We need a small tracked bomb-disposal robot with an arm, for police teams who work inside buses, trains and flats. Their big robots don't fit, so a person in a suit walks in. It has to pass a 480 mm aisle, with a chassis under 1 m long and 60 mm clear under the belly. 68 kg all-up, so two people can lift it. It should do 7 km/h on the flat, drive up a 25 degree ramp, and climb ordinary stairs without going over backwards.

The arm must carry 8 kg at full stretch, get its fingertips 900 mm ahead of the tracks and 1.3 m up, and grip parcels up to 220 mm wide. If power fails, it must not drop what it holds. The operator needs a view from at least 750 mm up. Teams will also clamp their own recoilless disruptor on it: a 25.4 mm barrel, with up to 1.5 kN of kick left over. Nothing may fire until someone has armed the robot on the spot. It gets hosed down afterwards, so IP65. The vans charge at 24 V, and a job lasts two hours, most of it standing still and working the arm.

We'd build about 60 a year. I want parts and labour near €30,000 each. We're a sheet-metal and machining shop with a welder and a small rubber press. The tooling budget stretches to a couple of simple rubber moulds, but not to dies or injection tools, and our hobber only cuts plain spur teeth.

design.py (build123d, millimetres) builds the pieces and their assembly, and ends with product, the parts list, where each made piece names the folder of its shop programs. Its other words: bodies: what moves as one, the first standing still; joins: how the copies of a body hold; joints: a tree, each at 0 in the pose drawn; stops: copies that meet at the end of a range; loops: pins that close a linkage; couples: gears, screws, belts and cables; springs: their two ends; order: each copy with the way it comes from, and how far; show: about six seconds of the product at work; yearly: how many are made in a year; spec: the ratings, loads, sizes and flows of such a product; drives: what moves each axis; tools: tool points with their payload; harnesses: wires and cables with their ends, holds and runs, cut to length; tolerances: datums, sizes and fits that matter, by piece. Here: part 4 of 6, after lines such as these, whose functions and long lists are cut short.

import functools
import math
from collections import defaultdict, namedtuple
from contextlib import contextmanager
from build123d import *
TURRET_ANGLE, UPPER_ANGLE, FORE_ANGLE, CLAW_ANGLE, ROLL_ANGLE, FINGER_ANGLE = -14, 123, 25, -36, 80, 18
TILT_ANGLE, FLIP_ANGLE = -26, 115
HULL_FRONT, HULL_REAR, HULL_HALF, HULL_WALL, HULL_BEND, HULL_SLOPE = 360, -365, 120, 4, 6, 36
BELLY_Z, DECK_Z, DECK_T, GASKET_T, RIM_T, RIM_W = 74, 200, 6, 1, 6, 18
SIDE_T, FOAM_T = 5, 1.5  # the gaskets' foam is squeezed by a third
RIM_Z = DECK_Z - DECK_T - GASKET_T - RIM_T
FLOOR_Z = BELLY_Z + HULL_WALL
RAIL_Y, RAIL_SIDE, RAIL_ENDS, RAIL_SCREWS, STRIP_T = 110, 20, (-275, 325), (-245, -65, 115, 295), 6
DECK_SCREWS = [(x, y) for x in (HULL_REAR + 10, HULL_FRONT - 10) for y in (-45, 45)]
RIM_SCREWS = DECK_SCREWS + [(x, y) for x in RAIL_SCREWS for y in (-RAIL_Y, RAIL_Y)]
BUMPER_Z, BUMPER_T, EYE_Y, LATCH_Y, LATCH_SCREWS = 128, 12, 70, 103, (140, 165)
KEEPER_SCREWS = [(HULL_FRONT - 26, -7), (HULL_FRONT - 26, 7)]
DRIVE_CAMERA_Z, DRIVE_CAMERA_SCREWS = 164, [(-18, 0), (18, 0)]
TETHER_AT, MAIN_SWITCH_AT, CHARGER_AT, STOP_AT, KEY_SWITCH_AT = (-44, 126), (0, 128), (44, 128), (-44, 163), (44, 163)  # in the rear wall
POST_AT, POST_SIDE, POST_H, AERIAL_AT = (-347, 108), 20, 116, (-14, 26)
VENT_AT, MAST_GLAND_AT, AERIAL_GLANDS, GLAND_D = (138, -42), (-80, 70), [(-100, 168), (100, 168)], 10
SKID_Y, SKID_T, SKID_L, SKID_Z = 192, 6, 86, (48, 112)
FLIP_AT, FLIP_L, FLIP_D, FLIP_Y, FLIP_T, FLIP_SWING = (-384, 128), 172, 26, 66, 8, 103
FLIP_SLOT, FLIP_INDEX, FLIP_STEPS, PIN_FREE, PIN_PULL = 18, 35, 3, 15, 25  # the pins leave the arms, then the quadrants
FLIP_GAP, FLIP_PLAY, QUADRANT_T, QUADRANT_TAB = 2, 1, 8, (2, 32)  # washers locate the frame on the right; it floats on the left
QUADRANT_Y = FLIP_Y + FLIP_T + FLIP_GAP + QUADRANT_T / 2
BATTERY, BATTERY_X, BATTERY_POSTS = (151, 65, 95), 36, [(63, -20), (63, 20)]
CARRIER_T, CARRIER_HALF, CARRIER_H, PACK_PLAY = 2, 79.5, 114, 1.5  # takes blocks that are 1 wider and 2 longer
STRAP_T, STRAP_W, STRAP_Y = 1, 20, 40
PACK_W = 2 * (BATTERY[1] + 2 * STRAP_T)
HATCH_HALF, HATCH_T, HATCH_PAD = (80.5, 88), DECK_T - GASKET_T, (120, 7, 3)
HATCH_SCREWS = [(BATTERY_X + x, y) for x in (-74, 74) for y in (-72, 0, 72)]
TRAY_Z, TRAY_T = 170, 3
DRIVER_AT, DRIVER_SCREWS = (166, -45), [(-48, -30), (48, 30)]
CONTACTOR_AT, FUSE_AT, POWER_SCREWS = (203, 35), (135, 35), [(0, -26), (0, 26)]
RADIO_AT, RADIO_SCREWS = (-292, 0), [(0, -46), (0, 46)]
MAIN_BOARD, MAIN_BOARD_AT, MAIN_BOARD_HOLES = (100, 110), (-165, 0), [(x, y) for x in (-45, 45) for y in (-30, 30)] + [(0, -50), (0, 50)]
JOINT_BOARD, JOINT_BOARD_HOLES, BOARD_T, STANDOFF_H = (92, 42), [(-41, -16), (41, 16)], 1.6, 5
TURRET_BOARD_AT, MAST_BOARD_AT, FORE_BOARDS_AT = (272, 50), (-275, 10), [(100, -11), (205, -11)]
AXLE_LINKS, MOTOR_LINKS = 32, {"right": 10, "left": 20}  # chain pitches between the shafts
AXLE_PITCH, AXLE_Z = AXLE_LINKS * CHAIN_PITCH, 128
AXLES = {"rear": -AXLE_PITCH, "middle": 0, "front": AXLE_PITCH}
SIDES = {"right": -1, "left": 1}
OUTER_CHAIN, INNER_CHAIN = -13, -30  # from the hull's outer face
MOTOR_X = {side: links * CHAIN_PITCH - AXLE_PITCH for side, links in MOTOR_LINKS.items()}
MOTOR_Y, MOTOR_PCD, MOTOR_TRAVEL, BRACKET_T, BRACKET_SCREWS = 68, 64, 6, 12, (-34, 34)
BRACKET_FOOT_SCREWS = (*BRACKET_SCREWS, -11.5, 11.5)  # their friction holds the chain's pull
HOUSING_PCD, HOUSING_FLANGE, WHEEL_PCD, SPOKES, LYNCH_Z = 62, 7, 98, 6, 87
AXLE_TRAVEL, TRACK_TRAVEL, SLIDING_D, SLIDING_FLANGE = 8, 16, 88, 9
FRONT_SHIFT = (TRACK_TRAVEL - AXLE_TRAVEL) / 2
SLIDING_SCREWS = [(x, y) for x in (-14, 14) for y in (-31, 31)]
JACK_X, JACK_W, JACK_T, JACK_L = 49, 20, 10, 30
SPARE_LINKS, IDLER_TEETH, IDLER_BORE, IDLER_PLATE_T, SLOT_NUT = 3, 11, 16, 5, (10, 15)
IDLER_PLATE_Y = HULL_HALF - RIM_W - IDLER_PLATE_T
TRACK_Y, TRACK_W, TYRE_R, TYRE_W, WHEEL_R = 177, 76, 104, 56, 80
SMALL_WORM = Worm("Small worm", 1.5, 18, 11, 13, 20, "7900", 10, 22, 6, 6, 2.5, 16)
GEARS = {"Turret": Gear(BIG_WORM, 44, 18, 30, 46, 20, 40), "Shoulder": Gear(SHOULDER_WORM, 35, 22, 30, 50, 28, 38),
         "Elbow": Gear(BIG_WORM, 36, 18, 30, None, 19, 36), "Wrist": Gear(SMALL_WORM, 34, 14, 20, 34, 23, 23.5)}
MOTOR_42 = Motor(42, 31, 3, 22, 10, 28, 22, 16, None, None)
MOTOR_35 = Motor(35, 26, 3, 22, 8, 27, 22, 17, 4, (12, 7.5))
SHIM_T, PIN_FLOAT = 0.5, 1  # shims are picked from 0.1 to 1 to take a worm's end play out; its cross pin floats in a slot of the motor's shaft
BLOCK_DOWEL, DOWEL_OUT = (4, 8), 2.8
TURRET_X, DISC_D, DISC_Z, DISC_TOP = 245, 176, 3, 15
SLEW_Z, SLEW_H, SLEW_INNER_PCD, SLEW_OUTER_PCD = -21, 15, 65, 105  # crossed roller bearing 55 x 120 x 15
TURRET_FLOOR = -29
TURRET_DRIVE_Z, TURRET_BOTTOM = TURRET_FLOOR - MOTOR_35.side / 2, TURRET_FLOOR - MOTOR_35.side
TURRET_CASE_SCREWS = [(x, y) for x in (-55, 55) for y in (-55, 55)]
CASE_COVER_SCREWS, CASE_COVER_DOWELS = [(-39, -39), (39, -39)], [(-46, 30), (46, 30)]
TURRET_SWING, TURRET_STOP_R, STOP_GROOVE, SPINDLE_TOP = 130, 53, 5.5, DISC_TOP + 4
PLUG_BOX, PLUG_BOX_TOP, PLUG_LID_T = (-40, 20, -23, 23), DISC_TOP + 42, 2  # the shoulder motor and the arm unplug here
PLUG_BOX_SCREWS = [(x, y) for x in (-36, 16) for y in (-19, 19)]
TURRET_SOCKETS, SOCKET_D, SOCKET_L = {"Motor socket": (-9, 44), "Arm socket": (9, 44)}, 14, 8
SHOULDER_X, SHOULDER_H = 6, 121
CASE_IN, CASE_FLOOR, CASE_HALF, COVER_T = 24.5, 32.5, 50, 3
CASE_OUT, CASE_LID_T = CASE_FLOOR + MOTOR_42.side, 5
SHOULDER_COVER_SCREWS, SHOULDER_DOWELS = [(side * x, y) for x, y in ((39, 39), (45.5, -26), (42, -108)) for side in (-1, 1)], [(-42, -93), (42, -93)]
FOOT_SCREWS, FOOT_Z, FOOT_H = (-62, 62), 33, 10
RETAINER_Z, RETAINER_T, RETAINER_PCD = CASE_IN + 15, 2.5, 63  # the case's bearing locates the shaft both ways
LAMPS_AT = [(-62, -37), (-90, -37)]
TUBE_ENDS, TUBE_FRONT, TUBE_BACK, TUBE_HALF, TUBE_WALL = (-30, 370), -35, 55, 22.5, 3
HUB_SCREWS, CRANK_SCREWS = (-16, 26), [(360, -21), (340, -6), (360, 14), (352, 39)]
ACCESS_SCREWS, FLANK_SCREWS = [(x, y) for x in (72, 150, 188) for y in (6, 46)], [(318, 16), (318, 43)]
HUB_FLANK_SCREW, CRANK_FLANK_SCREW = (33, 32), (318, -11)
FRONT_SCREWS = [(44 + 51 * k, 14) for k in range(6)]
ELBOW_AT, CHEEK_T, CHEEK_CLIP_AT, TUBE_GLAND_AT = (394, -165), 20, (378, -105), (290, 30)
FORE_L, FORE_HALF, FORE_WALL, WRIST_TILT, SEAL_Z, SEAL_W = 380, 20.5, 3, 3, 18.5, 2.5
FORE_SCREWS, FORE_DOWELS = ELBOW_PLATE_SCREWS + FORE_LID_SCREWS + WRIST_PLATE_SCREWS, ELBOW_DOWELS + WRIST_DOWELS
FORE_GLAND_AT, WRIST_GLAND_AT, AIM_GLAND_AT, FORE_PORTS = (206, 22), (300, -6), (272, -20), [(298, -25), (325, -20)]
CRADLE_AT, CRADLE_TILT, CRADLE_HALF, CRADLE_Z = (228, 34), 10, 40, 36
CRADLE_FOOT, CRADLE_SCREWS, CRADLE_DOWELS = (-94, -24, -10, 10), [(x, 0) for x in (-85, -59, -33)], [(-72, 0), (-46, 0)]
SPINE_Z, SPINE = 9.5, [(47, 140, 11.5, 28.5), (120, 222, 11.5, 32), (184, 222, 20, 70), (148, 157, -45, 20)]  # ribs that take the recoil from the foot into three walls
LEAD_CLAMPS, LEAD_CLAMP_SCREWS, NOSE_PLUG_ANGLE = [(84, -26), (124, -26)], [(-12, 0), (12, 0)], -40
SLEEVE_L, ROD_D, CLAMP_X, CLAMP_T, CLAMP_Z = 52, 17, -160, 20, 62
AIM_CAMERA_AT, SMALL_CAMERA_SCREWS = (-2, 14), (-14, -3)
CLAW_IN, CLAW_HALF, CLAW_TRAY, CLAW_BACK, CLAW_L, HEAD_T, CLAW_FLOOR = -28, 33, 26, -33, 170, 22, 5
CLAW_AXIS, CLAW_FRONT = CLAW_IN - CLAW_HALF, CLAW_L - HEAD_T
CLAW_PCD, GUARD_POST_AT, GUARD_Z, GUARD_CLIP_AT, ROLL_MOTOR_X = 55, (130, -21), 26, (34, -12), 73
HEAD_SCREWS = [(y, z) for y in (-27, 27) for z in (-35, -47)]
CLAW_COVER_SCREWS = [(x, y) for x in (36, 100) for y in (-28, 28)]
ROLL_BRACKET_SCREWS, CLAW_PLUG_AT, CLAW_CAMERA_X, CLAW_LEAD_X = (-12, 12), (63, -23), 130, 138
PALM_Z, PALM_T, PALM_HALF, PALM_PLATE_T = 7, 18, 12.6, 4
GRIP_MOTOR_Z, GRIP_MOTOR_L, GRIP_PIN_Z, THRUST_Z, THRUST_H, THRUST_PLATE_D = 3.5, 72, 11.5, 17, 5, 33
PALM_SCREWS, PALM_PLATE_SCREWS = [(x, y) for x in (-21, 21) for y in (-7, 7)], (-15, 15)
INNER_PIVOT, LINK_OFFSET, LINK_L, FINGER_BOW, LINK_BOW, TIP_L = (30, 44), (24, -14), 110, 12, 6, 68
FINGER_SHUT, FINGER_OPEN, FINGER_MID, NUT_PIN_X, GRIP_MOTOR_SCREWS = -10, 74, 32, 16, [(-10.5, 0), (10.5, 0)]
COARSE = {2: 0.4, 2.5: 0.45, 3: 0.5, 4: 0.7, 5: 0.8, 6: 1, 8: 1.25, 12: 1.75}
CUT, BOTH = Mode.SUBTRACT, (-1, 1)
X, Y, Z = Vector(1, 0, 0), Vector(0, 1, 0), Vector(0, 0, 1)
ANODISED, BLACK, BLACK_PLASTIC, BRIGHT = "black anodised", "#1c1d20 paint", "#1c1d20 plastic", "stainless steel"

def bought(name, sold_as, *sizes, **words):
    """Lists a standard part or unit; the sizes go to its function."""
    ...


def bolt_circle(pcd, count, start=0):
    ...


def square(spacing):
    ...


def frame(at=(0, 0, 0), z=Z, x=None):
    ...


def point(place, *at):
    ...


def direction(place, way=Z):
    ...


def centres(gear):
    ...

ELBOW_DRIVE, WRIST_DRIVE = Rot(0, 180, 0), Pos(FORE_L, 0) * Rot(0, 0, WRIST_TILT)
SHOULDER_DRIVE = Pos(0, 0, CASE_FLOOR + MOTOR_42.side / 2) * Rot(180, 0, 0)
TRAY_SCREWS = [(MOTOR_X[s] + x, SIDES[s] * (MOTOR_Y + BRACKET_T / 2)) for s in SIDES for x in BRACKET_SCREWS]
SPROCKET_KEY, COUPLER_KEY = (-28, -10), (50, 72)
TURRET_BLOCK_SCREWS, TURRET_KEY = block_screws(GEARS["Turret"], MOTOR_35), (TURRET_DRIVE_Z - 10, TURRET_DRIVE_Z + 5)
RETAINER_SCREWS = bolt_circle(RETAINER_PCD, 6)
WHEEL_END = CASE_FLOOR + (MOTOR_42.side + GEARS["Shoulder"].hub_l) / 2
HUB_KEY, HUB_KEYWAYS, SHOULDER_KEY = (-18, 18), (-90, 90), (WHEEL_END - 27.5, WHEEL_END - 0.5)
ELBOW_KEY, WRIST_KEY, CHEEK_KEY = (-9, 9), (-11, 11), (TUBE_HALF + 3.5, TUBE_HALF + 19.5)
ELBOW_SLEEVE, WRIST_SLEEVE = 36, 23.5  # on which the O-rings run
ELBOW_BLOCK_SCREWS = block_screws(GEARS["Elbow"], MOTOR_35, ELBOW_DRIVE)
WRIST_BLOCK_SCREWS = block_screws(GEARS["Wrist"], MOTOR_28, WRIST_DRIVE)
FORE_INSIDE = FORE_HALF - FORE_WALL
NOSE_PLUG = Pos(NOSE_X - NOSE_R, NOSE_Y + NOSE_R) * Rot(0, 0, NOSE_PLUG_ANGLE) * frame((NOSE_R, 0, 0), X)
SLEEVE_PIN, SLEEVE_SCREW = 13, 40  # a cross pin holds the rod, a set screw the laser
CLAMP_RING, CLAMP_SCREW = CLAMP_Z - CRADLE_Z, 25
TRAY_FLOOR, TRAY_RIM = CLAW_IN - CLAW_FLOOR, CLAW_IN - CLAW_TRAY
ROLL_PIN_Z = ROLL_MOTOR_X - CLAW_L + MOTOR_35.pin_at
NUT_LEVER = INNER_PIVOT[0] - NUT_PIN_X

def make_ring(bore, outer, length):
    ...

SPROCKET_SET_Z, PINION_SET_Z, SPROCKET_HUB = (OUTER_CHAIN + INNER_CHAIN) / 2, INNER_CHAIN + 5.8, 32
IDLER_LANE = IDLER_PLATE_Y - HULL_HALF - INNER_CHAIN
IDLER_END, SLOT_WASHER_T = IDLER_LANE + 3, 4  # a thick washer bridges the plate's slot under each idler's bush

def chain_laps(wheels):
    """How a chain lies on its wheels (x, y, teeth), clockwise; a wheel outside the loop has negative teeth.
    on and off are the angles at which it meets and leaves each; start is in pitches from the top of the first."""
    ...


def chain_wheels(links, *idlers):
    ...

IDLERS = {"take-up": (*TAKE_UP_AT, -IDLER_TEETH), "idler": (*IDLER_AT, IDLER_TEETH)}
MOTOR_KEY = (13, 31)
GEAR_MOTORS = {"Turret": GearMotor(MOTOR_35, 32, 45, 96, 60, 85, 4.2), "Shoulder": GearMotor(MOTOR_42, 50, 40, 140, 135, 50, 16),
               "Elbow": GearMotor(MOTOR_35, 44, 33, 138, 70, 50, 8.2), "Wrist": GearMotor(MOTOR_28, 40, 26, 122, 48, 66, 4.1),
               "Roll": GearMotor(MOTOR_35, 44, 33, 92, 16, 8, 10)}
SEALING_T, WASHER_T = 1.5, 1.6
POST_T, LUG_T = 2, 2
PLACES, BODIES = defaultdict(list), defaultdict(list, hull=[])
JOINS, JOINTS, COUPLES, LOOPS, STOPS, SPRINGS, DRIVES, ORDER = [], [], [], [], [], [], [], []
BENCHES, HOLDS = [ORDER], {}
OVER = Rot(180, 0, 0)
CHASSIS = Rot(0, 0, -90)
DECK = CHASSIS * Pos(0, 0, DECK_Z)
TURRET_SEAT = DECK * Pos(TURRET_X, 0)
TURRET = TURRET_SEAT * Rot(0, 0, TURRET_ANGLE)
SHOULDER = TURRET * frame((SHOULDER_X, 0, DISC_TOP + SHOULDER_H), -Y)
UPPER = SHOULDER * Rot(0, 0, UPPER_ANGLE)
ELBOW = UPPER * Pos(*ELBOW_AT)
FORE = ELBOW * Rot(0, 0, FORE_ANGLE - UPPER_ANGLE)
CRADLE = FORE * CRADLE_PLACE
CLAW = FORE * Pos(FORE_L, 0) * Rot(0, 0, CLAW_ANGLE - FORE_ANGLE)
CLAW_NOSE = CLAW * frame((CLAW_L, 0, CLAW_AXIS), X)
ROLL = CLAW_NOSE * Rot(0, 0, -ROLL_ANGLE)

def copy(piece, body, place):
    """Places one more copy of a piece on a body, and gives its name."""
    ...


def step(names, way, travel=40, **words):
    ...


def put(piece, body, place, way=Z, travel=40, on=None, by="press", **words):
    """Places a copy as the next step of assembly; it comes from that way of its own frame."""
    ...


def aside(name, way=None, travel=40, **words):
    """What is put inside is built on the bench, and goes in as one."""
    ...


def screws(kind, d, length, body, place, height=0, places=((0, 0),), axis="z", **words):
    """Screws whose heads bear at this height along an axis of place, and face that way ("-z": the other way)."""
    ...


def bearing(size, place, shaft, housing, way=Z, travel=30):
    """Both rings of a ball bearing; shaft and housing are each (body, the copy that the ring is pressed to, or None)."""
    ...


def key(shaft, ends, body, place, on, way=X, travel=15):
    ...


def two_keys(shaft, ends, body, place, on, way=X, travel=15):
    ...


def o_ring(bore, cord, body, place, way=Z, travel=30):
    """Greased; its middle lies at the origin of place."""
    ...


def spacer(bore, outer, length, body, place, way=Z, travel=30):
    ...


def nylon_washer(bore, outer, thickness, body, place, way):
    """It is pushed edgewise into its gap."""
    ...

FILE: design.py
def spring_pin(d, length, body, place, into):
    """A pin along z of place, with its middle at the origin."""
    piece = f"Spring pin {d}x{length}"
    bought(piece, f"slotted spring pin ISO 8752 {d} x {length}", 0.6 * d, d + 0.04, length, material="spring steel", finish="blackened steel")(make_ring)  # as closed by its hole
    return put(piece, body, place * Pos(0, 0, -length / 2), travel=length + 6, on=into)


def gasket(piece, place, screw, holes_at, on):
    """A self-adhesive foam gasket. The screws draw the cover down on the rings in it, which are bonded so that none drops out."""
    ring = f"Shim ring {screw}x{GASKET_T}"
    bought(ring, f"shim ring DIN 988 {screw} x {2 * screw} x {GASKET_T}", screw + 0.1, 2 * screw, GASKET_T, material=BRIGHT, finish=BRIGHT)(make_ring)
    put(piece, "hull", place, on=on, by="glue")
    step(rings := [copy(ring, "hull", place * Pos(*at)) for at in holes_at], direction(place), 10)
    JOINS.extend([name, on, "glue"] for name in rings)


def unit(*parts, way=Z, travel=40):
    """The parts (piece, body, place) of one bought unit, in one step."""
    step(names := [copy(*part) for part in parts], direction(parts[0][2], way), travel)
    return names


def joint(name, on, moves, place, limits=None, kind="hinge", **words):
    JOINTS.append({"name": name, "type": kind, "on": on, "moves": moves, "at": point(place), "axis": direction(place), **({"range": list(limits)} if limits else {}), **words})


def drive(name, by, rated, peak, speed, brake=True):
    DRIVES.append({"joint": name, "by": by, "rated": rated, "peak": peak, "speed": speed, "brake": brake})


def board(piece, body, place, holes_at):
    step([copy("Standoff", body, place * Pos(*at)) for at in holes_at], direction(place), 10)
    put(piece, body, place * Pos(0, 0, STANDOFF_H))
    screws("Button screw", 3, 5, body, place, STANDOFF_H + BOARD_T, holes_at)


def tie_mount(name, body, place, on, *onward, travel=8):
    """The bundle runs along x of place; onward: the further moves that take the mount out."""
    HOLDS[name] = put("Tie mount", body, place, on=on, by="glue", path=[direction(place, travel * Z), *[direction(CHASSIS, way) for way in onward]])


WORM_EFFICIENCY, OVERLOAD = 0.36, 1.5  # each driver channel has its own current limit, set to this overload


def worm_unit(axis, body, place, wheel_body, wheel_place, wheel_angle, way):
    """Motor, worm, bearings, blocks and wheel of one axis. The wheel turns about z of place, and has a tooth at wheel_angle."""
    size, gear = GEAR_MOTORS[axis], GEARS[axis]
    motor, worm, teeth = size.face, gear.worm, gear.teeth
    rotor, name = f"{axis.lower()} worm", axis.lower()
    line = place * frame((0, centres(gear), 0), X, -Z)
    spun, face = line * Rot(0, 0, (wheel_angle - 90) * teeth - 90), -worm.collar - motor.block
    bought(shim := f"Shim ring {worm.shim}x{SHIM_T}", f"shim ring DIN 988 {worm.shim} x {worm.bearing_d} x {SHIM_T}", worm.shim, worm.bearing_d - 0.1, SHIM_T,
           material="steel", finish="steel")(make_ring)
    with aside(f"{name} drive", direction(place, way), 50):
        shaft = put(worm.name, rotor, spun)
        ends = [line * Pos(0, 0, worm.collar), line * Rot(0, 180, 0) * Pos(0, 0, worm.collar)]
        carriers = [copy(f"Bearing block {motor.side}", body, end) for end in ends]
        for end, carrier in zip(ends, carriers):
            bearing(worm.bearing, end, (rotor, shaft), (body, carrier))
            put(shim, body, end * Pos(0, 0, worm.bearing_w))
        step(carriers[:1], direction(ends[0]))
        with aside(f"{name} motor", direction(ends[1])):
            step(carriers[1:], direction(ends[1]))
            by = unit((f"{axis} motor", body, line * Pos(0, 0, face)), (f"{axis} motor shaft", rotor, spun * Pos(0, 0, face)), way=-Z)
            screws("Cap screw", motor.screw, 20 if worm is SMALL_WORM else 25, body, line, -worm.collar, square(motor.holes))
        spring_pin(worm.pin, worm.collar_d // 2 * 2, rotor, spun * frame((0, 0, face + motor.pin_at), X), shaft)
        if motor.block_screw:
            for end, carrier in zip(ends, carriers):
                for side in BOTH:
                    put("Block dowel", body, end * frame((side * (motor.side / 2 + DOWEL_OUT), 0, motor.block_screws[0]), -side * X), -Z, 10, carrier)
        step([wheel := copy(f"{axis} worm wheel", wheel_body, wheel_place)], direction(place, -Y))  # laid into mesh, it goes in with the worm
    joint(rotor, body, rotor, line)
    COUPLES.append({"follows": rotor, "drive": name, "ratio": -teeth if axis == "Shoulder" else teeth, "between": [shaft, wheel]})
    rated = size.torque * teeth * WORM_EFFICIENCY
    drive(name, by, round(rated), round(OVERLOAD * rated), round(6 * size.rpm / teeth, 1))


def side_frame(side, x, y=HULL_HALF, z=AXLE_Z):
    """z outward on that side, y up."""
    return CHASSIS * frame((x, side * y, z), side * Y, -side * X)


FRONT_WALL, REAR_WALL = CHASSIS * frame((HULL_FRONT, 0, 0), X), CHASSIS * frame((HULL_REAR, 0, 0), -X, -Y)
FLIP = CHASSIS * frame((FLIP_AT[0], 0, FLIP_AT[1]), -Y)
FLOOR = CHASSIS * Pos(0, 0, FLOOR_Z)


def weld_hull():
    """TIG welds."""
    belly = put("Belly", "hull", CHASSIS)
    for side in SIDES.values():
        wall = put("Hull side", "hull", CHASSIS * frame((0, side * (HULL_HALF - SIDE_T / 2) + SIDE_T / 2, 0), -Y), -side * Z, on=belly, by="weld")
        JOINS.append(["Hull rim-1", wall, "weld"])
        put("Flip quadrant", "hull", FLIP * Pos(0, 0, side * QUADRANT_Y - QUADRANT_T / 2), -X, on=belly, by="weld")
        for x in (-AXLE_PITCH / 2, AXLE_PITCH / 2):
            web = put("Skid web", "hull", CHASSIS * frame((x - side * SKID_T / 2, 0, 0), side * X, side * Y), X, on=wall, by="weld")
            put("Skid", "hull", side_frame(side, x, SKID_Y, 0), on=web, by="weld")
        for way in BOTH:
            put("Jack lug", "hull", CHASSIS * frame((way * (AXLE_PITCH - JACK_X), side * HULL_HALF, AXLE_Z), -way * X, side * way * Z), Y, on=wall, by="weld")
        put("Cable shelf", "hull", FLOOR * Pos(-120, side * (HULL_HALF - SIDE_T), 14.5) * Rot(0, 0, 90 + 90 * side), Y, on=wall, by="weld")
    put("Battery seat", "hull", FLOOR, travel=120, on=belly, by="weld")
    rim = put("Hull rim", "hull", CHASSIS * Pos(0, 0, RIM_Z), on=belly, by="weld")
    for side in SIDES.values():
        put("Idler plate", "hull", side_frame(-1, 0, side * (IDLER_PLATE_Y + IDLER_PLATE_T / 2) - IDLER_PLATE_T / 2), Y, 90, rim, "weld")


def fit_drive_train():
    sprockets, phase = {}, Rot(0, 0, -6)
    for side, sign in SIDES.items():  # each motor's cable runs under the far side's chains
        for name, x in (("rear", MOTOR_X[side] + 45), ("middle", (MOTOR_X[side] + 45 + 110) / 2), ("front", 110)):
            tie_mount(f"{side} track {name}", "hull", FLOOR * Pos(x, -sign * 106), "Belly-1", 30 * sign * Y, 130 * Z)
    for side, sign in SIDES.items():
        for station, x in AXLES.items():
            body, fixed = f"{side} {station} wheel", side_frame(sign, x)
            place = fixed * phase
            with aside(f"{side} {station} axle", direction(place), 45):
                housing = put("Axle housing" if station == "middle" else "Sliding housing", "hull", fixed)
                put("Axle seal", "hull", fixed * Pos(0, 0, 34), -Z, 45, housing)
                # The outboard bearing is pressed onto the bare axle by its inner ring, then into the housing by a sleeve on its outer ring
                with aside(f"{side} {station} axle with bearing", direction(place, -Z), 100):
                    axle = put("Axle", body, place)
                    bearing("6004", fixed * Pos(0, 0, 22), (body, axle), ("hull", housing), Z, 75)
                bearing("6004", fixed, (body, axle), ("hull", housing), -Z, 50)  # pressed by both rings, with housing and axle both backed
                key(20, SPROCKET_KEY, body, place, axle)
                key(17, COUPLER_KEY, body, place, axle)
            if station == "middle":
                screws("Cap screw", 5, 12, "hull", fixed, HOUSING_FLANGE, bolt_circle(HOUSING_PCD, 4, 45))
            else:
                screws("Button screw", 5, 14, "hull", side_frame(sign, x + FRONT_SHIFT * (station == "front")), SLIDING_FLANGE, SLIDING_SCREWS)
            sprockets[side, station] = put("Twin sprocket", body, place, -Z)
            screws("Set screw", 6, 6, body, place, SPROCKET_HUB / 2, [(0, SPROCKET_SET_Z)], "y")
            joint(body, "hull", body, CHASSIS * frame((x, sign * TRACK_Y, AXLE_Z), Y))
        for name, lap in zip(IDLERS, chain_laps(chain_wheels(AXLE_LINKS, *IDLERS.values()))[1:]):
            body, stud = f"{side} {name}", side_frame(-sign, lap.centre[0], -IDLER_PLATE_Y, AXLE_Z + lap.centre[1])
            put("Slot nut", "hull", stud * OVER * Pos(0, 0, IDLER_PLATE_T), path=[direction(CHASSIS, way) for way in (5 * sign * Y, 70 * X, -40 * sign * Y, 70 * Z)])
            put("Slot washer", "hull", stud)
            spacer(8, IDLER_BORE, IDLER_END - SLOT_WASHER_T, "hull", stud * Pos(0, 0, SLOT_WASHER_T))
            sprockets[side, name] = put("Idler sprocket", body, stud * Rot(0, 0, math.copysign(90, lap.teeth) + sign * (lap.on + 360 * lap.start / lap.teeth - 90)))
            put("Idler washer", "hull", stud * Pos(0, 0, IDLER_END))
            screws("Button screw", 8, 25, "hull", stud, IDLER_END + WASHER_T)
            joint(body, "hull", body, CHASSIS * frame((lap.centre[0], sign * (IDLER_PLATE_Y - IDLER_LANE), AXLE_Z + lap.centre[1]), Y))
    for lug in PLACES["Jack lug"]:
        screws("Set screw", 5, JACK_L, "hull", lug, JACK_L + SLIDING_D / 2 - JACK_X, [(0, SLIDING_FLANGE / 2)])
    for side, sign in SIDES.items():
        rotor, face = f"{side} motor", side_frame(sign, MOTOR_X[side], MOTOR_Y)
        with aside(f"{side} track drive", path=[direction(face, -8 * Z), [0, 0, 130]]):  # inboard of the rim, then out
            put("Motor bracket", "hull", face)
            by = unit(("Track motor", "hull", face), ("Track motor shaft", rotor, face * phase), way=-Z)
            screws("Sunk screw", 6, 20, "hull", face, BRACKET_T, bolt_circle(MOTOR_PCD, 4, 45))
            key(14, MOTOR_KEY, rotor, face * phase, by[1])
            pinion = put("Motor sprocket", rotor, side_frame(sign, MOTOR_X[side]) * phase)
            screws("Set screw", 4, 8, rotor, PLACES["Motor sprocket"][-1], 15, [(0, PINION_SET_Z)], "y")
        for x in BRACKET_FOOT_SCREWS:
            put("Sealing washer", "hull", face * frame((x, BELLY_Z - AXLE_Z, BRACKET_T / 2), -Y), travel=30)
        screws("Button screw", 6, 16, "hull", face, BELLY_Z - AXLE_Z - SEALING_T, [(x, BRACKET_T / 2) for x in BRACKET_FOOT_SCREWS], "-y")
        joint(rotor, "hull", rotor, CHASSIS * frame((MOTOR_X[side], sign * MOTOR_Y, AXLE_Z), Y))
        drive(f"{side} rear wheel", by, 21, 40, 1170)
        for piece, plane, follows, leads, between in ((f"{side.title()} motor chain", INNER_CHAIN, rotor, "rear", pinion),
                                                      ("Rear chain", OUTER_CHAIN, f"{side} middle wheel", "rear", sprockets[side, "middle"]),
                                                      ("Front chain", INNER_CHAIN, f"{side} front wheel", "middle", sprockets[side, "front"])):
            chain = put(piece, "hull", side_frame(-1, AXLES[leads], -sign * (HULL_HALF + plane)), in_place="opened")
            COUPLES.append({"follows": follows, "drive": f"{side} {leads} wheel", "between": [between, sprockets[side, leads]], "belt": chain})
        for name, (*_, teeth) in IDLERS.items():
            COUPLES.append({"follows": f"{side} {name}", "drive": f"{side} middle wheel", "between": [sprockets[side, name], sprockets[side, "middle"]], "belt": chain, "crossed": teeth < 0})


def fit_hull_electrics():
    put("Bumper", "hull", CHASSIS * Pos(HULL_FRONT, 0, BUMPER_Z), X)
    for y in (-EYE_Y, EYE_Y):
        put("Towing eye", "hull", FRONT_WALL * Pos(y, BUMPER_Z, BUMPER_T))
        put("Sealing washer", "hull", FRONT_WALL * Pos(y, BUMPER_Z, -HULL_WALL) * OVER, travel=15)
        put("Flange nut M6", "hull", FRONT_WALL * Pos(y, BUMPER_Z, -HULL_WALL - SEALING_T) * OVER, travel=15)
    for wall in (FRONT_WALL, REAR_WALL):
        put("Drive camera", "hull", wall * Pos(0, DRIVE_CAMERA_Z))
        screws("Button screw", 3, 8, "hull", wall * Pos(0, DRIVE_CAMERA_Z), 4, DRIVE_CAMERA_SCREWS)
    for piece, (y, z) in (("Tether socket", TETHER_AT), ("Charging socket", CHARGER_AT), ("Main switch", MAIN_SWITCH_AT), ("Key switch", KEY_SWITCH_AT), ("Stop button", STOP_AT)):
        put(piece, "hull", REAR_WALL * Pos(-y, z))
    for side, (y, z) in zip(SIDES, AERIAL_GLANDS):
        HOLDS[f"{side} aerial"] = put("Small gland", "hull", REAR_WALL * Pos(-y, z))
    for piece, at, holes_at in (("Track driver", DRIVER_AT, DRIVER_SCREWS), ("Contactor", CONTACTOR_AT, POWER_SCREWS), ("Fuse box", FUSE_AT, POWER_SCREWS), ("Radio", RADIO_AT, RADIO_SCREWS)):
        put(piece, "hull", FLOOR * Pos(*at), travel=130)
        screws("Cap screw", 4, 8, "hull", FLOOR * Pos(*at), 4, holes_at)
    for name, x in (("loom rear", -25), ("loom front", 114)):
        tie_mount(name, "hull", CHASSIS * frame((x, SIDE_T - HULL_HALF, 179), Y), "Hull side-1", 40 * Z, travel=30)
    for name, place in (("loom floor", Pos(230, -10) * Rot(0, 0, 90)), ("trunk floor", Pos(280, 0)), ("trunk side", Pos(275, -55))):
        tie_mount(name, "hull", FLOOR * place, "Belly-1", travel=130)
    tie_mount("rear wall", "hull", FLOOR * Pos(RADIO_AT[0] + 8, 0, 24), "Radio-1", travel=110)
    board("Joint board", "hull", FLOOR * Pos(*TURRET_BOARD_AT), JOINT_BOARD_HOLES)
    put("Board tray", "hull", CHASSIS * Pos(0, 0, TRAY_Z))
    screws("Button screw", 4, 10, "hull", CHASSIS, TRAY_Z + TRAY_T, TRAY_SCREWS)
    tie_mount("rear camera", "hull", CHASSIS * Pos(-270, -30, TRAY_Z + TRAY_T) * Rot(0, 0, 35), "Board tray-1")
    tie_mount("tray", "hull", CHASSIS * Pos(-240, -46, TRAY_Z + TRAY_T) * Rot(0, 0, 20), "Board tray-1")
    tie_mount("interlock", "hull", CHASSIS * Pos(-286, -23, TRAY_Z + TRAY_T) * Rot(0, 0, 35), "Board tray-1")
    board("Main board", "hull", CHASSIS * Pos(*MAIN_BOARD_AT, TRAY_Z + TRAY_T), MAIN_BOARD_HOLES)
    board("Joint board", "hull", CHASSIS * Pos(*MAST_BOARD_AT, TRAY_Z + TRAY_T), JOINT_BOARD_HOLES)


def fit_battery():
    """Each block has a carrier and a plug of its own. The rear one lifts out behind the shoulder motor's sweep, and the front one
    slides back into its place and follows, wherever the turret stands. The fuses lie just ahead of them."""
    hatch = DECK * Pos(0, 0, -HATCH_T)
    for name, side, *slide in (("front", 1, direction(CHASSIS, -PACK_W / 2 * X)), ("rear", -1)):
        carrier = FLOOR * Pos(BATTERY_X + side * PACK_W / 4, 0, STRAP_T)
        with aside(f"{name} battery", path=[*slide, [0, 0, 155], direction(CHASSIS, -250 * Y)]):
            tray = put("Battery carrier", "hull", carrier * Rot(0, 0, 90))
            battery = put("Battery", "hull", place := carrier * Pos(0, 0, CARRIER_T) * Rot(0, 0, 90), travel=120)
            for y in (-STRAP_Y, STRAP_Y):
                strap = put("Pack strap", "hull", carrier * Pos(0, y), in_place="tied")
                JOINS.extend([strap, held, "tie"] for held in (tray, battery))
            for at in BATTERY_POSTS:  # on the leads' lugs
                put("Flange nut M5", "hull", place * Pos(*at, BATTERY[2] + POST_T + LUG_T))
    with aside("battery hatch", [0, 0, 1], 40):
        lid = put("Battery hatch", "hull", hatch)
        for side in BOTH:
            put("Hatch pad", "hull", hatch * Pos(BATTERY_X, side * (CARRIER_HALF - 3)) * OVER, on=lid, by="glue")
    screws("Sunk screw", 4, 12, "hull", DECK, 0, HATCH_SCREWS, path=[[0, 0, 45], direction(CHASSIS, -250 * Y)])  # under the shoulder motor an angled key has 58 of room


def fit_deck():
    gasket("Deck gasket", CHASSIS * Pos(0, 0, RIM_Z + RIM_T), 5, RIM_SCREWS, "Hull rim-1")
    with aside("deck", [0, 0, 1], 90):
        case = put("Turret case", "hull", TURRET_SEAT)
        for at in CASE_COVER_DOWELS:
            put("Dowel 4x10", "hull", TURRET_SEAT * Pos(*at, TURRET_BOTTOM - DOWEL_OUT), -Z, on=case)
        worm_unit("Turret", "hull", TURRET_SEAT * Pos(0, 0, TURRET_DRIVE_Z), "turret", TURRET * Pos(0, 0, TURRET_DRIVE_Z), TURRET_ANGLE, -Z)
        screws("Cap screw", 4, 10, "hull", TURRET_SEAT, TURRET_FLOOR + 3.5, TURRET_BLOCK_SCREWS)
        unit(("Slew outer ring", "hull", TURRET_SEAT * Pos(0, 0, SLEW_Z)), ("Slew inner ring", "turret", TURRET * Pos(0, 0, SLEW_Z)))
        screws("Cap screw", 5, 16, "hull", TURRET_SEAT, SLEW_Z + SLEW_H - 5.4, bolt_circle(SLEW_OUTER_PCD, 8, 22.5))
        spindle = put("Turret spindle", "turret", TURRET, travel=80)
        two_keys(30, TURRET_KEY, "turret", TURRET, spindle, -Z, 35)
        spacer(30, 40, 7.3, "turret", TURRET * Pos(0, 0, TURRET_BOTTOM + 0.2), -Z)
        put("Turret cover", "hull", TURRET_SEAT * Pos(0, 0, TURRET_BOTTOM - COVER_T), -Z)
        screws("Button screw", 4, 8, "hull", TURRET_SEAT, TURRET_BOTTOM - COVER_T, TURRET_BLOCK_SCREWS + CASE_COVER_SCREWS, "-z")
        deck = put("Deck", "hull", DECK * Pos(0, 0, -DECK_T))
        screws("Sunk screw", 6, 16, "hull", TURRET_SEAT, 0, TURRET_CASE_SCREWS)
        put("Turret seal", "hull", TURRET_SEAT * Pos(0, 0, -5), on=deck)
        put("Hatch frame", "hull", DECK * Pos(0, 0, -2 * DECK_T), path=[direction(CHASSIS, way) for way in (-2 * Z, -30 * X, -60 * Z)], on=deck, by="glue")
        put("Vent", "hull", DECK * Pos(*VENT_AT))
        put("Clamp washer", "hull", TURRET_SEAT * Pos(TURRET_STOP_R, 0))
        stop, = screws("Cap screw", 6, 6, "hull", TURRET_SEAT, WASHER_T, [(TURRET_STOP_R, 0)])
        disc = put("Turret disc", "turret", TURRET)
        screws("Cap screw", 5, 25, "turret", TURRET, DISC_TOP - 5.5, bolt_circle(SLEW_INNER_PCD, 8))
        for side in SIDES.values():
            put("Aerial post", "hull", DECK * Pos(POST_AT[0], side * POST_AT[1]))
            screws("Sunk screw", 6, 16, "hull", PLACES["Aerial post"][-1], -DECK_T, axis="-z")
    screws("Button screw", 5, 12, "hull", DECK, 0, DECK_SCREWS)
    gasket("Hatch gasket", DECK * Pos(0, 0, -DECK_T), 4, HATCH_SCREWS, "Hatch frame-1")
    HOLDS["spindle"] = put("Spindle grommet", "turret", TURRET * Pos(0, 0, SPINDLE_TOP), on=spindle)
    put("Plug box", "turret", TURRET)
    for piece, at in TURRET_SOCKETS.items():
        put(piece, "turret", TURRET * frame((PLUG_BOX[0], *at), -X))
    put("Plug box lid", "turret", TURRET * Pos(0, 0, PLUG_BOX_TOP))
    screws("Cap screw", 3, 50, "turret", TURRET, PLUG_BOX_TOP + PLUG_LID_T, PLUG_BOX_SCREWS)
    STOPS.extend({"joint": "turret", "at": side * TURRET_SWING - TURRET_ANGLE, "between": [disc, stop]} for side in BOTH)
    for side, aerial in ((-1, "Long aerial"), (1, "Short aerial")):
        put("Side rail", "hull", DECK * Pos(0, side * RAIL_Y, RAIL_SIDE / 2))
        for x in RAIL_SCREWS:
            spacer(5, 8, RAIL_SIDE - 2, "hull", DECK * Pos(x, side * RAIL_Y, 2))
        put("Rail strip", "hull", DECK * Pos(sum(RAIL_ENDS) * (side < 0), side * RAIL_Y, RAIL_SIDE) * Rot(0, 0, 90 - side * 90))
        screws("Sunk screw", 5, 40, "hull", DECK, RAIL_SIDE + STRIP_T, [(x, side * RAIL_Y) for x in RAIL_SCREWS])
        put("Latch keeper", "hull", DECK * Pos(0, side * LATCH_Y))
        screws("Button screw", 4, 8, "hull", DECK * Pos(0, side * LATCH_Y), 3, KEEPER_SCREWS)
        ORDER.append({"put": [copy("Deck latch", "hull", FRONT_WALL * Pos(side * LATCH_Y, 0))], "path": [[0, 0, 6], direction(CHASSIS, 30 * X)]})
        screws("Button screw", 4, 6, "hull", FRONT_WALL, 1.5, [(side * LATCH_Y, z) for z in LATCH_SCREWS])
        top = DECK * Pos(POST_AT[0], side * POST_AT[1], POST_H + 6)
        put("Aerial bracket", "hull", top * (Pos(0, 0, -6) if side > 0 else OVER), side * Z)
        screws("Cap screw", 6, 16, "hull", top)
        put(aerial, "hull", top * Pos(AERIAL_AT[0], side * AERIAL_AT[1]))


def fit_flip_bar():
    swung = FLIP * Rot(0, 0, FLIP_ANGLE)
    with aside("anti-flip bar", direction(CHASSIS, -X), 80):
        put("Flip bar", "anti-flip bar", swung * Pos(FLIP_L, 0))
        for side, axis in ((-1, "-z"), (1, "z")):
            put("Flip arm", "anti-flip bar", swung * Pos(0, 0, side * (FLIP_Y + FLIP_T / 2) - FLIP_T / 2), side * Z)
            screws("Button screw", 8, 20, "anti-flip bar", swung, side * (FLIP_Y + FLIP_T), [(FLIP_L, 0)], axis)
    outside = FLIP_GAP + QUADRANT_T
    for side in BOTH:
        face = swung * (Location() if side > 0 else OVER) * Pos(0, 0, FLIP_Y + FLIP_T)
        nylon_washer(10.5, 20, FLIP_GAP - FLIP_PLAY * (side < 0), "anti-flip bar", face, side * Y)
        spacer(8, 10, outside + FLIP_PLAY, "anti-flip bar", face)  # the pivot's screw seats on this bush
        screws("Button screw", 8, 20, "anti-flip bar", face, outside + FLIP_PLAY)
        if side > 0:  # this screw drags, so that the bar stays while the pins are moved
            nylon_washer(6.4, 14, FLIP_GAP, "anti-flip bar", face * Pos(FLIP_SLOT, 0), Y)
            put("Clamp washer", "anti-flip bar", face * Pos(FLIP_SLOT, 0, outside), travel=20)
            clamp, = screws("Cap screw", 6, 20, "anti-flip bar", face, outside + WASHER_T, [(FLIP_SLOT, 0)])
        pin, place = f"{'left' if side < 0 else 'right'} lock pin", face * Pos(FLIP_INDEX, 0, outside)
        STOPS.append({"joint": pin, "at": 0, "between": [put("Lock pin", pin, place, travel=28), f"Flip quadrant-{1 + (side > 0)}"]})
        joint(pin, "hull", pin, place, (0, PIN_PULL), "slide", comes_out=True)
    joint("anti-flip", "hull", "anti-flip bar", FLIP, (0, FLIP_SWING), holds_by=[clamp, "Flip quadrant-2"], after={f"{side} lock pin": PIN_FREE for side in SIDES})
    STOPS.extend({"joint": "anti-flip", "at": end, "between": [clamp, "Flip quadrant-2"]} for end in (0, FLIP_SWING))


def fit_shoulder():
    keyed = UPPER * Rot(0, 0, 90)
    with aside("shoulder", [0, 0, 1], 40):
        put("Upper arm tube", "upper arm", UPPER)
        for name, x in (("tube low", 91), ("tube high", 169)):
            tie_mount(name, "upper arm", UPPER * Pos(x, 22, TUBE_WALL - TUBE_HALF), "Upper arm tube-1", travel=50)
        put("Shoulder hub", "upper arm", UPPER, -X, 80)
        for x in HUB_SCREWS:
            put("Large washer", "upper arm", UPPER * frame((x, TUBE_FRONT, 0), -Y))
        for wall, axis in ((TUBE_FRONT - WASHER_T, "-y"), (TUBE_BACK, "y")):
            screws("Button screw", 6, 14, "upper arm", UPPER, wall, [(x, 0) for x in HUB_SCREWS], axis)
        screws("Sunk screw", 4, 12, "upper arm", UPPER, TUBE_HALF, [HUB_FLANK_SCREW])
        put("Front strip", "upper arm", UPPER * frame((0, TUBE_FRONT, 0), -Y))
        screws("Button screw", 3, 5, "upper arm", UPPER, TUBE_FRONT - 1.5, FRONT_SCREWS, "-y")
        HOLDS["tube gland"] = put("Bus gland", "upper arm", UPPER * Pos(*TUBE_GLAND_AT, -TUBE_HALF) * OVER)
        with aside("shoulder shaft", direction(UPPER, -Z), 100):
            shaft = put("Shoulder shaft", "upper arm", keyed)
            two_keys(30, HUB_KEY, "upper arm", keyed, shaft)
        spacer(30, 37, 4, "upper arm", UPPER * Pos(0, 0, TUBE_HALF), travel=50)
        with aside("shoulder gearbox", direction(SHOULDER), 50):
            case = put("Shoulder case", "turret", SHOULDER)
            bearing("6006", SHOULDER * Pos(0, 0, CASE_IN + 2), ("upper arm", shaft), ("turret", case), travel=55)
            put("Bearing retainer", "turret", SHOULDER * Pos(0, 0, RETAINER_Z))
            screws("Sunk screw", 3, 10, "turret", SHOULDER, RETAINER_Z + RETAINER_T, RETAINER_SCREWS)
            for at in SHOULDER_DOWELS:
                put("Dowel 6x12", "turret", SHOULDER * Pos(*at, CASE_OUT - 7.5), on=case)
            worm_unit("Shoulder", "turret", SHOULDER * SHOULDER_DRIVE, "upper arm", keyed * Pos(0, 0, CASE_FLOOR + MOTOR_42.side / 2), -UPPER_ANGLE - 90, -Z)
        stand = put("Shoulder stand", "turret", SHOULDER, -Z)
        tie_mount("stand", "turret", SHOULDER * frame((-26, -85, -52), -Z), stand)
        bearing("6006", SHOULDER * OVER * Pos(0, 0, CASE_IN + 2), ("upper arm", shaft), ("turret", stand))
        put("Shoulder seal", "turret", SHOULDER * OVER * Pos(0, 0, CASE_IN + 16), on=stand)
        put("Shaft grommet", "upper arm", UPPER * OVER * Pos(0, 0, 49), on=shaft)
        two_keys(30, SHOULDER_KEY, "upper arm", keyed, shaft, Z, 40)
        put("Shaft cap", "upper arm", UPPER * Pos(0, 0, WHEEL_END))
        screws("Sunk screw", 8, 20, "upper arm", UPPER, WHEEL_END + 5.5)
        put("Shoulder cover", "turret", SHOULDER * Pos(0, 0, CASE_OUT))
        screws("Button screw", 4, 14, "turret", SHOULDER, CASE_OUT + CASE_LID_T, SHOULDER_COVER_SCREWS)
    for at in [(x, z) for x in FOOT_SCREWS for z in (-FOOT_Z, FOOT_Z)]:
        screws("Cap screw", 8, 20, "turret", SHOULDER, FOOT_H - SHOULDER_H, [at], "y")
    for at in LAMPS_AT:
        put("Lamp", "turret", SHOULDER * frame((34, *at), X), travel=20)
    joint("turret", "hull", "turret", TURRET, (-TURRET_SWING - TURRET_ANGLE, TURRET_SWING - TURRET_ANGLE))
    joint("shoulder", "turret", "upper arm", SHOULDER, (-18 - UPPER_ANGLE, 182 - UPPER_ANGLE))

def build_cradle():
    with aside("tool cradle", direction(FORE), 40):
        plate = put("Cradle plate", "forearm", CRADLE * Pos(0, 0, CRADLE_Z - 4))
        foot = put("Cradle foot", "forearm", CRADLE, -Z, on=plate, by="weld")
        lines = [CRADLE * frame((0, side * CRADLE_HALF, CRADLE_Z), X, Z) for side in (-1, 1)]
        for line in lines:
            put("Cradle sleeve", "forearm", line * Pos(0, 0, -SLEEVE_L), X, on=plate, by="weld")
        for at in CRADLE_DOWELS:
            put("Dowel 6x12", "forearm", CRADLE * Pos(*at, -6), -Z, on=foot)
        for line in lines:
            rod = put("Cradle rod", "forearm", line * Pos(0, 0, CLAMP_X + CLAMP_T), -Z)
            spring_pin(5, 24, "forearm", line * frame((0, 0, SLEEVE_PIN - SLEEVE_L), X), rod)
            put("Laser", "forearm", line * Pos(0, 0, 1 - SLEEVE_L / 2))
            screws("Set screw", 4, 4, "forearm", line * Pos(0, 0, -SLEEVE_L), ROD_D / 2 + 4, [(0, SLEEVE_SCREW)], "x")
        clamp = CRADLE * frame((CLAMP_X, 0, CRADLE_Z), X)
        put("Tool clamp", "forearm", clamp, -Z)
        screws("Cap screw", 6, 30, "forearm", clamp, 0, [(-CRADLE_HALF, 0), (CRADLE_HALF, 0)], "-z")
        put("Clamp lever", "forearm", clamp * frame((10, CLAMP_RING + CLAMP_SCREW, CLAMP_T / 2), X, Y - Z))
        put("Small camera", "forearm", CRADLE * Pos(*AIM_CAMERA_AT, CRADLE_Z - 4) * OVER)
        screws("Sunk screw", 3, 12, "forearm", CRADLE * Pos(*AIM_CAMERA_AT), CRADLE_Z + 4, [(x, 0) for x in SMALL_CAMERA_SCREWS])
    screws("Button screw", 6, 25, "forearm", CRADLE, SPINE_Z - FORE_HALF, CRADLE_SCREWS, "-z")


def shaft_seal(bore, sleeve, end, body, place, length):
    """Outside a bearing of the forearm: a sleeve, the O-ring that runs on it, and on the shaft's end a wider ring that keeps the O-ring in."""
    spacer(bore, sleeve, SEAL_W, body, place * Pos(0, 0, SEAL_Z))
    o_ring(sleeve - 0.2, 2, "forearm", place * Pos(0, 0, SEAL_Z + 1.1))
    spacer(end, math.ceil(sleeve + 6), length - SEAL_W, body, place * Pos(0, 0, SEAL_Z + SEAL_W))


def fit_forearm():
    wrist = FORE * Pos(FORE_L, 0)
    put("Crank block", "upper arm", UPPER, X, 70)
    screws("Button screw", 4, 12, "upper arm", UPPER, TUBE_HALF, FLANK_SCREWS)
    screws("Sunk screw", 4, 12, "upper arm", UPPER, TUBE_HALF, [CRANK_FLANK_SCREW])
    put("Left cheek", "upper arm", UPPER * Pos(0, 0, -TUBE_HALF - CHEEK_T), -Z)
    with aside("forearm", direction(FORE), 60):
        case = put("Forearm", "forearm", FORE)
        for at in FORE_DOWELS:
            put("Dowel 4x10", "forearm", FORE * Pos(*at, 0.3 - FORE_HALF), -Z, on=case)
        for at in FORE_BOARDS_AT:
            board("Joint board", "forearm", FORE * Pos(*at, FORE_INSIDE) * OVER, JOINT_BOARD_HOLES)
        HOLDS["wrist"] = put("Gland", "forearm", FORE * Pos(*WRIST_GLAND_AT, FORE_HALF))
        HOLDS["aim"] = put("Small gland", "forearm", FORE * Pos(*AIM_GLAND_AT, FORE_HALF))
        for at in FORE_PORTS:
            put("Port cap", "forearm", FORE * Pos(*at, FORE_HALF))
        for at in LEAD_CLAMPS:
            put("Lead clamp", "forearm", FORE * Pos(*at, FORE_HALF))
            screws("Button screw", 3, 5, "forearm", FORE * Pos(*at, FORE_HALF), 2, LEAD_CLAMP_SCREWS)
        screws("Button screw", 4, 4, "forearm", FORE * NOSE_PLUG)
        bearing("16006", ELBOW * Pos(0, 0, GEARS["Elbow"].hub_l / 2), ("upper arm", "Elbow shaft-1"), ("forearm", case), -Z, 45)
        bearing("6804", CLAW * Pos(0, 0, GEARS["Wrist"].hub_l / 2), ("claw", "Wrist shaft-1"), ("forearm", case), -Z, 45)
        worm_unit("Elbow", "forearm", FORE * ELBOW_DRIVE, "upper arm", ELBOW, 180 + FORE_ANGLE - UPPER_ANGLE, Z)
        screws("Sunk screw", 4, 8, "forearm", FORE, FORE_HALF, ELBOW_BLOCK_SCREWS)
        worm_unit("Wrist", "forearm", FORE * WRIST_DRIVE, "claw", CLAW, CLAW_ANGLE - FORE_ANGLE - WRIST_TILT, -Z)
        screws("Sunk screw", 3, 12, "forearm", FORE, FORE_HALF, WRIST_BLOCK_SCREWS)
        build_cradle()
        with aside("elbow shaft", direction(FORE, -Z), 70):
            two_keys(30, ELBOW_KEY, "upper arm", ELBOW, put("Elbow shaft", "upper arm", ELBOW))
        with aside("elbow plate", direction(FORE, -Z), 40):
            bearing("16006", ELBOW * Pos(0, 0, -SEAL_Z), ("upper arm", "Elbow shaft-1"), ("forearm", put("Elbow plate", "forearm", FORE)))
        with aside("wrist plate", direction(FORE, -Z), 60):
            bearing("6804", wrist * Pos(0, 0, -SEAL_Z), ("claw", "Wrist shaft-1"), ("forearm", put("Wrist plate", "forearm", FORE)))
            o_ring(WRIST_SLEEVE - 0.2, 2, "forearm", wrist * OVER * Pos(0, 0, SEAL_Z + 1.1))
            two_keys(20, WRIST_KEY, "claw", CLAW, put("Wrist shaft", "claw", CLAW, -Z, 55))
        screws("Sunk screw", 4, 8, "forearm", FORE, -FORE_HALF, ELBOW_BLOCK_SCREWS, "-z")
        screws("Sunk screw", 3, 12, "forearm", FORE, -FORE_HALF, WRIST_BLOCK_SCREWS, "-z")
        with aside("forearm lid", direction(FORE, -Z), 40):
            put("Forearm lid", "forearm", FORE)
            HOLDS["forearm"] = put("Bus gland", "forearm", FORE * Pos(*FORE_GLAND_AT, -FORE_HALF) * OVER)
        screws("Sunk screw", 3, 10, "forearm", FORE, -FORE_HALF, FORE_SCREWS, "-z")
        for end in (ELBOW, ELBOW * OVER):
            shaft_seal(30, ELBOW_SLEEVE, 25, "upper arm", end, TUBE_HALF - SEAL_Z)
            key(25, CHEEK_KEY, "upper arm", end, "Elbow shaft-1")
    put("Right cheek", "upper arm", UPPER * Pos(0, 0, TUBE_HALF), travel=25)
    screws("Cap screw", 8, 70, "upper arm", UPPER, 8 - TUBE_HALF - CHEEK_T, CRANK_SCREWS, "-z")
    for end in (ELBOW, ELBOW * OVER):
        put("Shaft cap", "upper arm", end * Pos(0, 0, TUBE_HALF + CHEEK_T))
        screws("Sunk screw", 8, 20, "upper arm", end, TUBE_HALF + CHEEK_T + 5.5)
    HOLDS["cheek"] = put("Cable clip", "upper arm", UPPER * frame((*CHEEK_CLIP_AT, -TUBE_HALF - CHEEK_T), -Z, Y))
    screws("Button screw", 3, 8, "upper arm", PLACES["Cable clip"][-1], 2)
    put("Access plate", "upper arm", UPPER * Pos(0, 0, TUBE_HALF))
    screws("Button screw", 3, 6, "upper arm", UPPER, TUBE_HALF + COVER_T, ACCESS_SCREWS)
    joint("elbow", "upper arm", "forearm", ELBOW, (UPPER_ANGLE - FORE_ANGLE - 191, UPPER_ANGLE - FORE_ANGLE + 69))
    joint("wrist", "forearm", "claw", CLAW, (FORE_ANGLE - CLAW_ANGLE - 90, FORE_ANGLE - CLAW_ANGLE + 90))


def nut_height(finger_angle):
    return INNER_PIVOT[1] + NUT_LEVER * math.tan(math.radians(finger_angle - FINGER_MID))


def fit_claw():
    put("Claw body", "claw", CLAW, -Z)
    screws("Sunk screw", 5, 10, "claw", CLAW, TRAY_FLOOR, bolt_circle(CLAW_PCD, 4, 45), "-z")
    put("Guard post", "claw", CLAW * Pos(*GUARD_POST_AT), on="Claw body-1", by="glue")
    shaft_seal(20, WRIST_SLEEVE, 20, "claw", CLAW, GUARD_Z - SEAL_Z)
    put("Cable guard", "claw", CLAW * Pos(0, 0, GUARD_Z))
    screws("Cap screw", 6, 16, "claw", CLAW, GUARD_Z + COVER_T)
    HOLDS["mouth"] = put("Post grommet", "claw", CLAW * Pos(*GUARD_POST_AT, GUARD_Z + COVER_T), on="Guard post-1")
    HOLDS["guard"] = put("Cable clip", "claw", CLAW * Pos(*GUARD_CLIP_AT, GUARD_Z + COVER_T) * Rot(0, 0, 165))
    screws("Button screw", 3, 5, "claw", PLACES["Cable clip"][-1], 2)
    with aside("roll unit", direction(CLAW, -Z), 70):
        head, spindle = put("Claw head", "claw", CLAW_NOSE * Pos(0, 0, -HEAD_T)), copy("Roll spindle", "palm", ROLL)
        for z in (-12, -HEAD_T):
            bearing("3806", CLAW_NOSE * Pos(0, 0, z), ("palm", spindle), ("claw", head), -Z)
        step([spindle], direction(ROLL), 90)
        put("Roll collar", "palm", ROLL * Pos(0, 0, -HEAD_T), -Z, 70, spindle, "clamp")
        _, rotor = unit(("Claw slip ring", "claw", CLAW_NOSE * Pos(0, 0, -56.5)), ("Claw slip ring rotor", "palm", ROLL * Pos(0, 0, -56.5)), way=-Z, travel=50)
        JOINS.append([rotor, spindle, "glue"])
        face = Pos(0, 0, ROLL_MOTOR_X - CLAW_L)
        with aside("roll motor", direction(ROLL, -Z), 30):
            put("Roll bracket", "claw", CLAW_NOSE * face)
            by = unit(("Roll motor", "claw", CLAW_NOSE * face), ("Roll motor shaft", "palm", ROLL * face), way=-Z)
            screws("Button screw", 3, 16, "claw", CLAW_NOSE * face, 10, square(MOTOR_35.holes))
        spring_pin(3, 22, "palm", ROLL * frame((0, 0, ROLL_PIN_Z), X), spindle)
    screws("Cap screw", 4, 25, "claw", CLAW, CLAW_L - 3.5, HEAD_SCREWS, "x")
    screws("Button screw", 4, 12, "claw", CLAW, CLAW_IN, [(ROLL_MOTOR_X + 5, y) for y in ROLL_BRACKET_SCREWS])
    screws("Button screw", 4, 4, "claw", CLAW, CLAW_IN, [CLAW_PLUG_AT])
    JOINS.append(["Claw slip ring-1", "Claw body-1", "glue"])
    joint("roll", "claw", "palm", ROLL)
    drive("roll", by, 10, 15, 48)
    nut_place = ROLL * Pos(0, 0, nut_height(FINGER_ANGLE))
    with aside("grip drive", direction(ROLL), 85):
        by = unit(("Grip motor", "palm", ROLL * Pos(0, 0, GRIP_MOTOR_Z)), ("Grip motor shaft", "grip screw", ROLL * Pos(0, 0, GRIP_MOTOR_Z)))
        put("Thrust plate", "palm", ROLL)
        put("Thrust washer", "palm", ROLL * Pos(0, 0, PALM_Z))
        screw = put("Grip screw", "grip screw", ROLL)
        spring_pin(2.5, 14, "grip screw", ROLL * frame((0, 0, GRIP_PIN_Z), X), by[1])
        ring, _ = unit(("Thrust bearing shaft ring", "grip screw", ROLL * Pos(0, 0, THRUST_Z)), ("Thrust bearing housing ring", "palm", ROLL * Pos(0, 0, THRUST_Z + THRUST_H / 2)), travel=50)
        JOINS.extend([[ring, screw, "press"], ["Thrust bearing housing ring-1", "Palm-1", "press"]])
        put("Palm", "palm", ROLL * Pos(0, 0, PALM_Z), travel=60)
        screws("Cap screw", 2.5, 25, "palm", ROLL, PALM_Z + PALM_T - 2.5, GRIP_MOTOR_SCREWS)
    screws("Cap screw", 4, 20, "palm", ROLL, PALM_Z + PALM_T - 4, PALM_SCREWS)
    nut = put("Grip nut", "grip nut", nut_place)
    joint("grip", "palm", "grip nut", nut_place, [round(nut_height(a) - nut_height(FINGER_ANGLE), 2) for a in (FINGER_SHUT, FINGER_OPEN)], "slide")
    joint("grip screw", "palm", "grip screw", ROLL * Pos(0, 0, 12))
    COUPLES.append({"follows": "grip screw", "drive": "grip", "ratio": -360 / COARSE[8], "between": [screw, nut]})
    drive("grip", by, 2500, 2800, 1.5, False)  # the screw locks itself; its channel is limited to 1.3 A, and switches off on a stall
    fit_jaws()
    with aside("claw cover", direction(CLAW, -Z), 45):
        put("Claw cover", "claw", CLAW)
        put("Small camera", "claw", CLAW * Pos(CLAW_CAMERA_X, 0, CLAW_AXIS - CLAW_HALF) * OVER)
        screws("Button screw", 3, 8, "claw", PLACES["Small camera"][-1], -3, [(x, 0) for x in SMALL_CAMERA_SCREWS], "-z")
    screws("Cap screw", 3, 10, "claw", CLAW, TRAY_RIM - 3, CLAW_COVER_SCREWS, "-z")


def clevis_pin(piece, d, grip, body, place):
    pin = put(piece, body, place * Pos(0, 0, grip / 2))
    put(f"E-clip {d - 2}", body, place * Pos(0, 0, -grip / 2 - 0.72), -X, 10, pin, "snap")
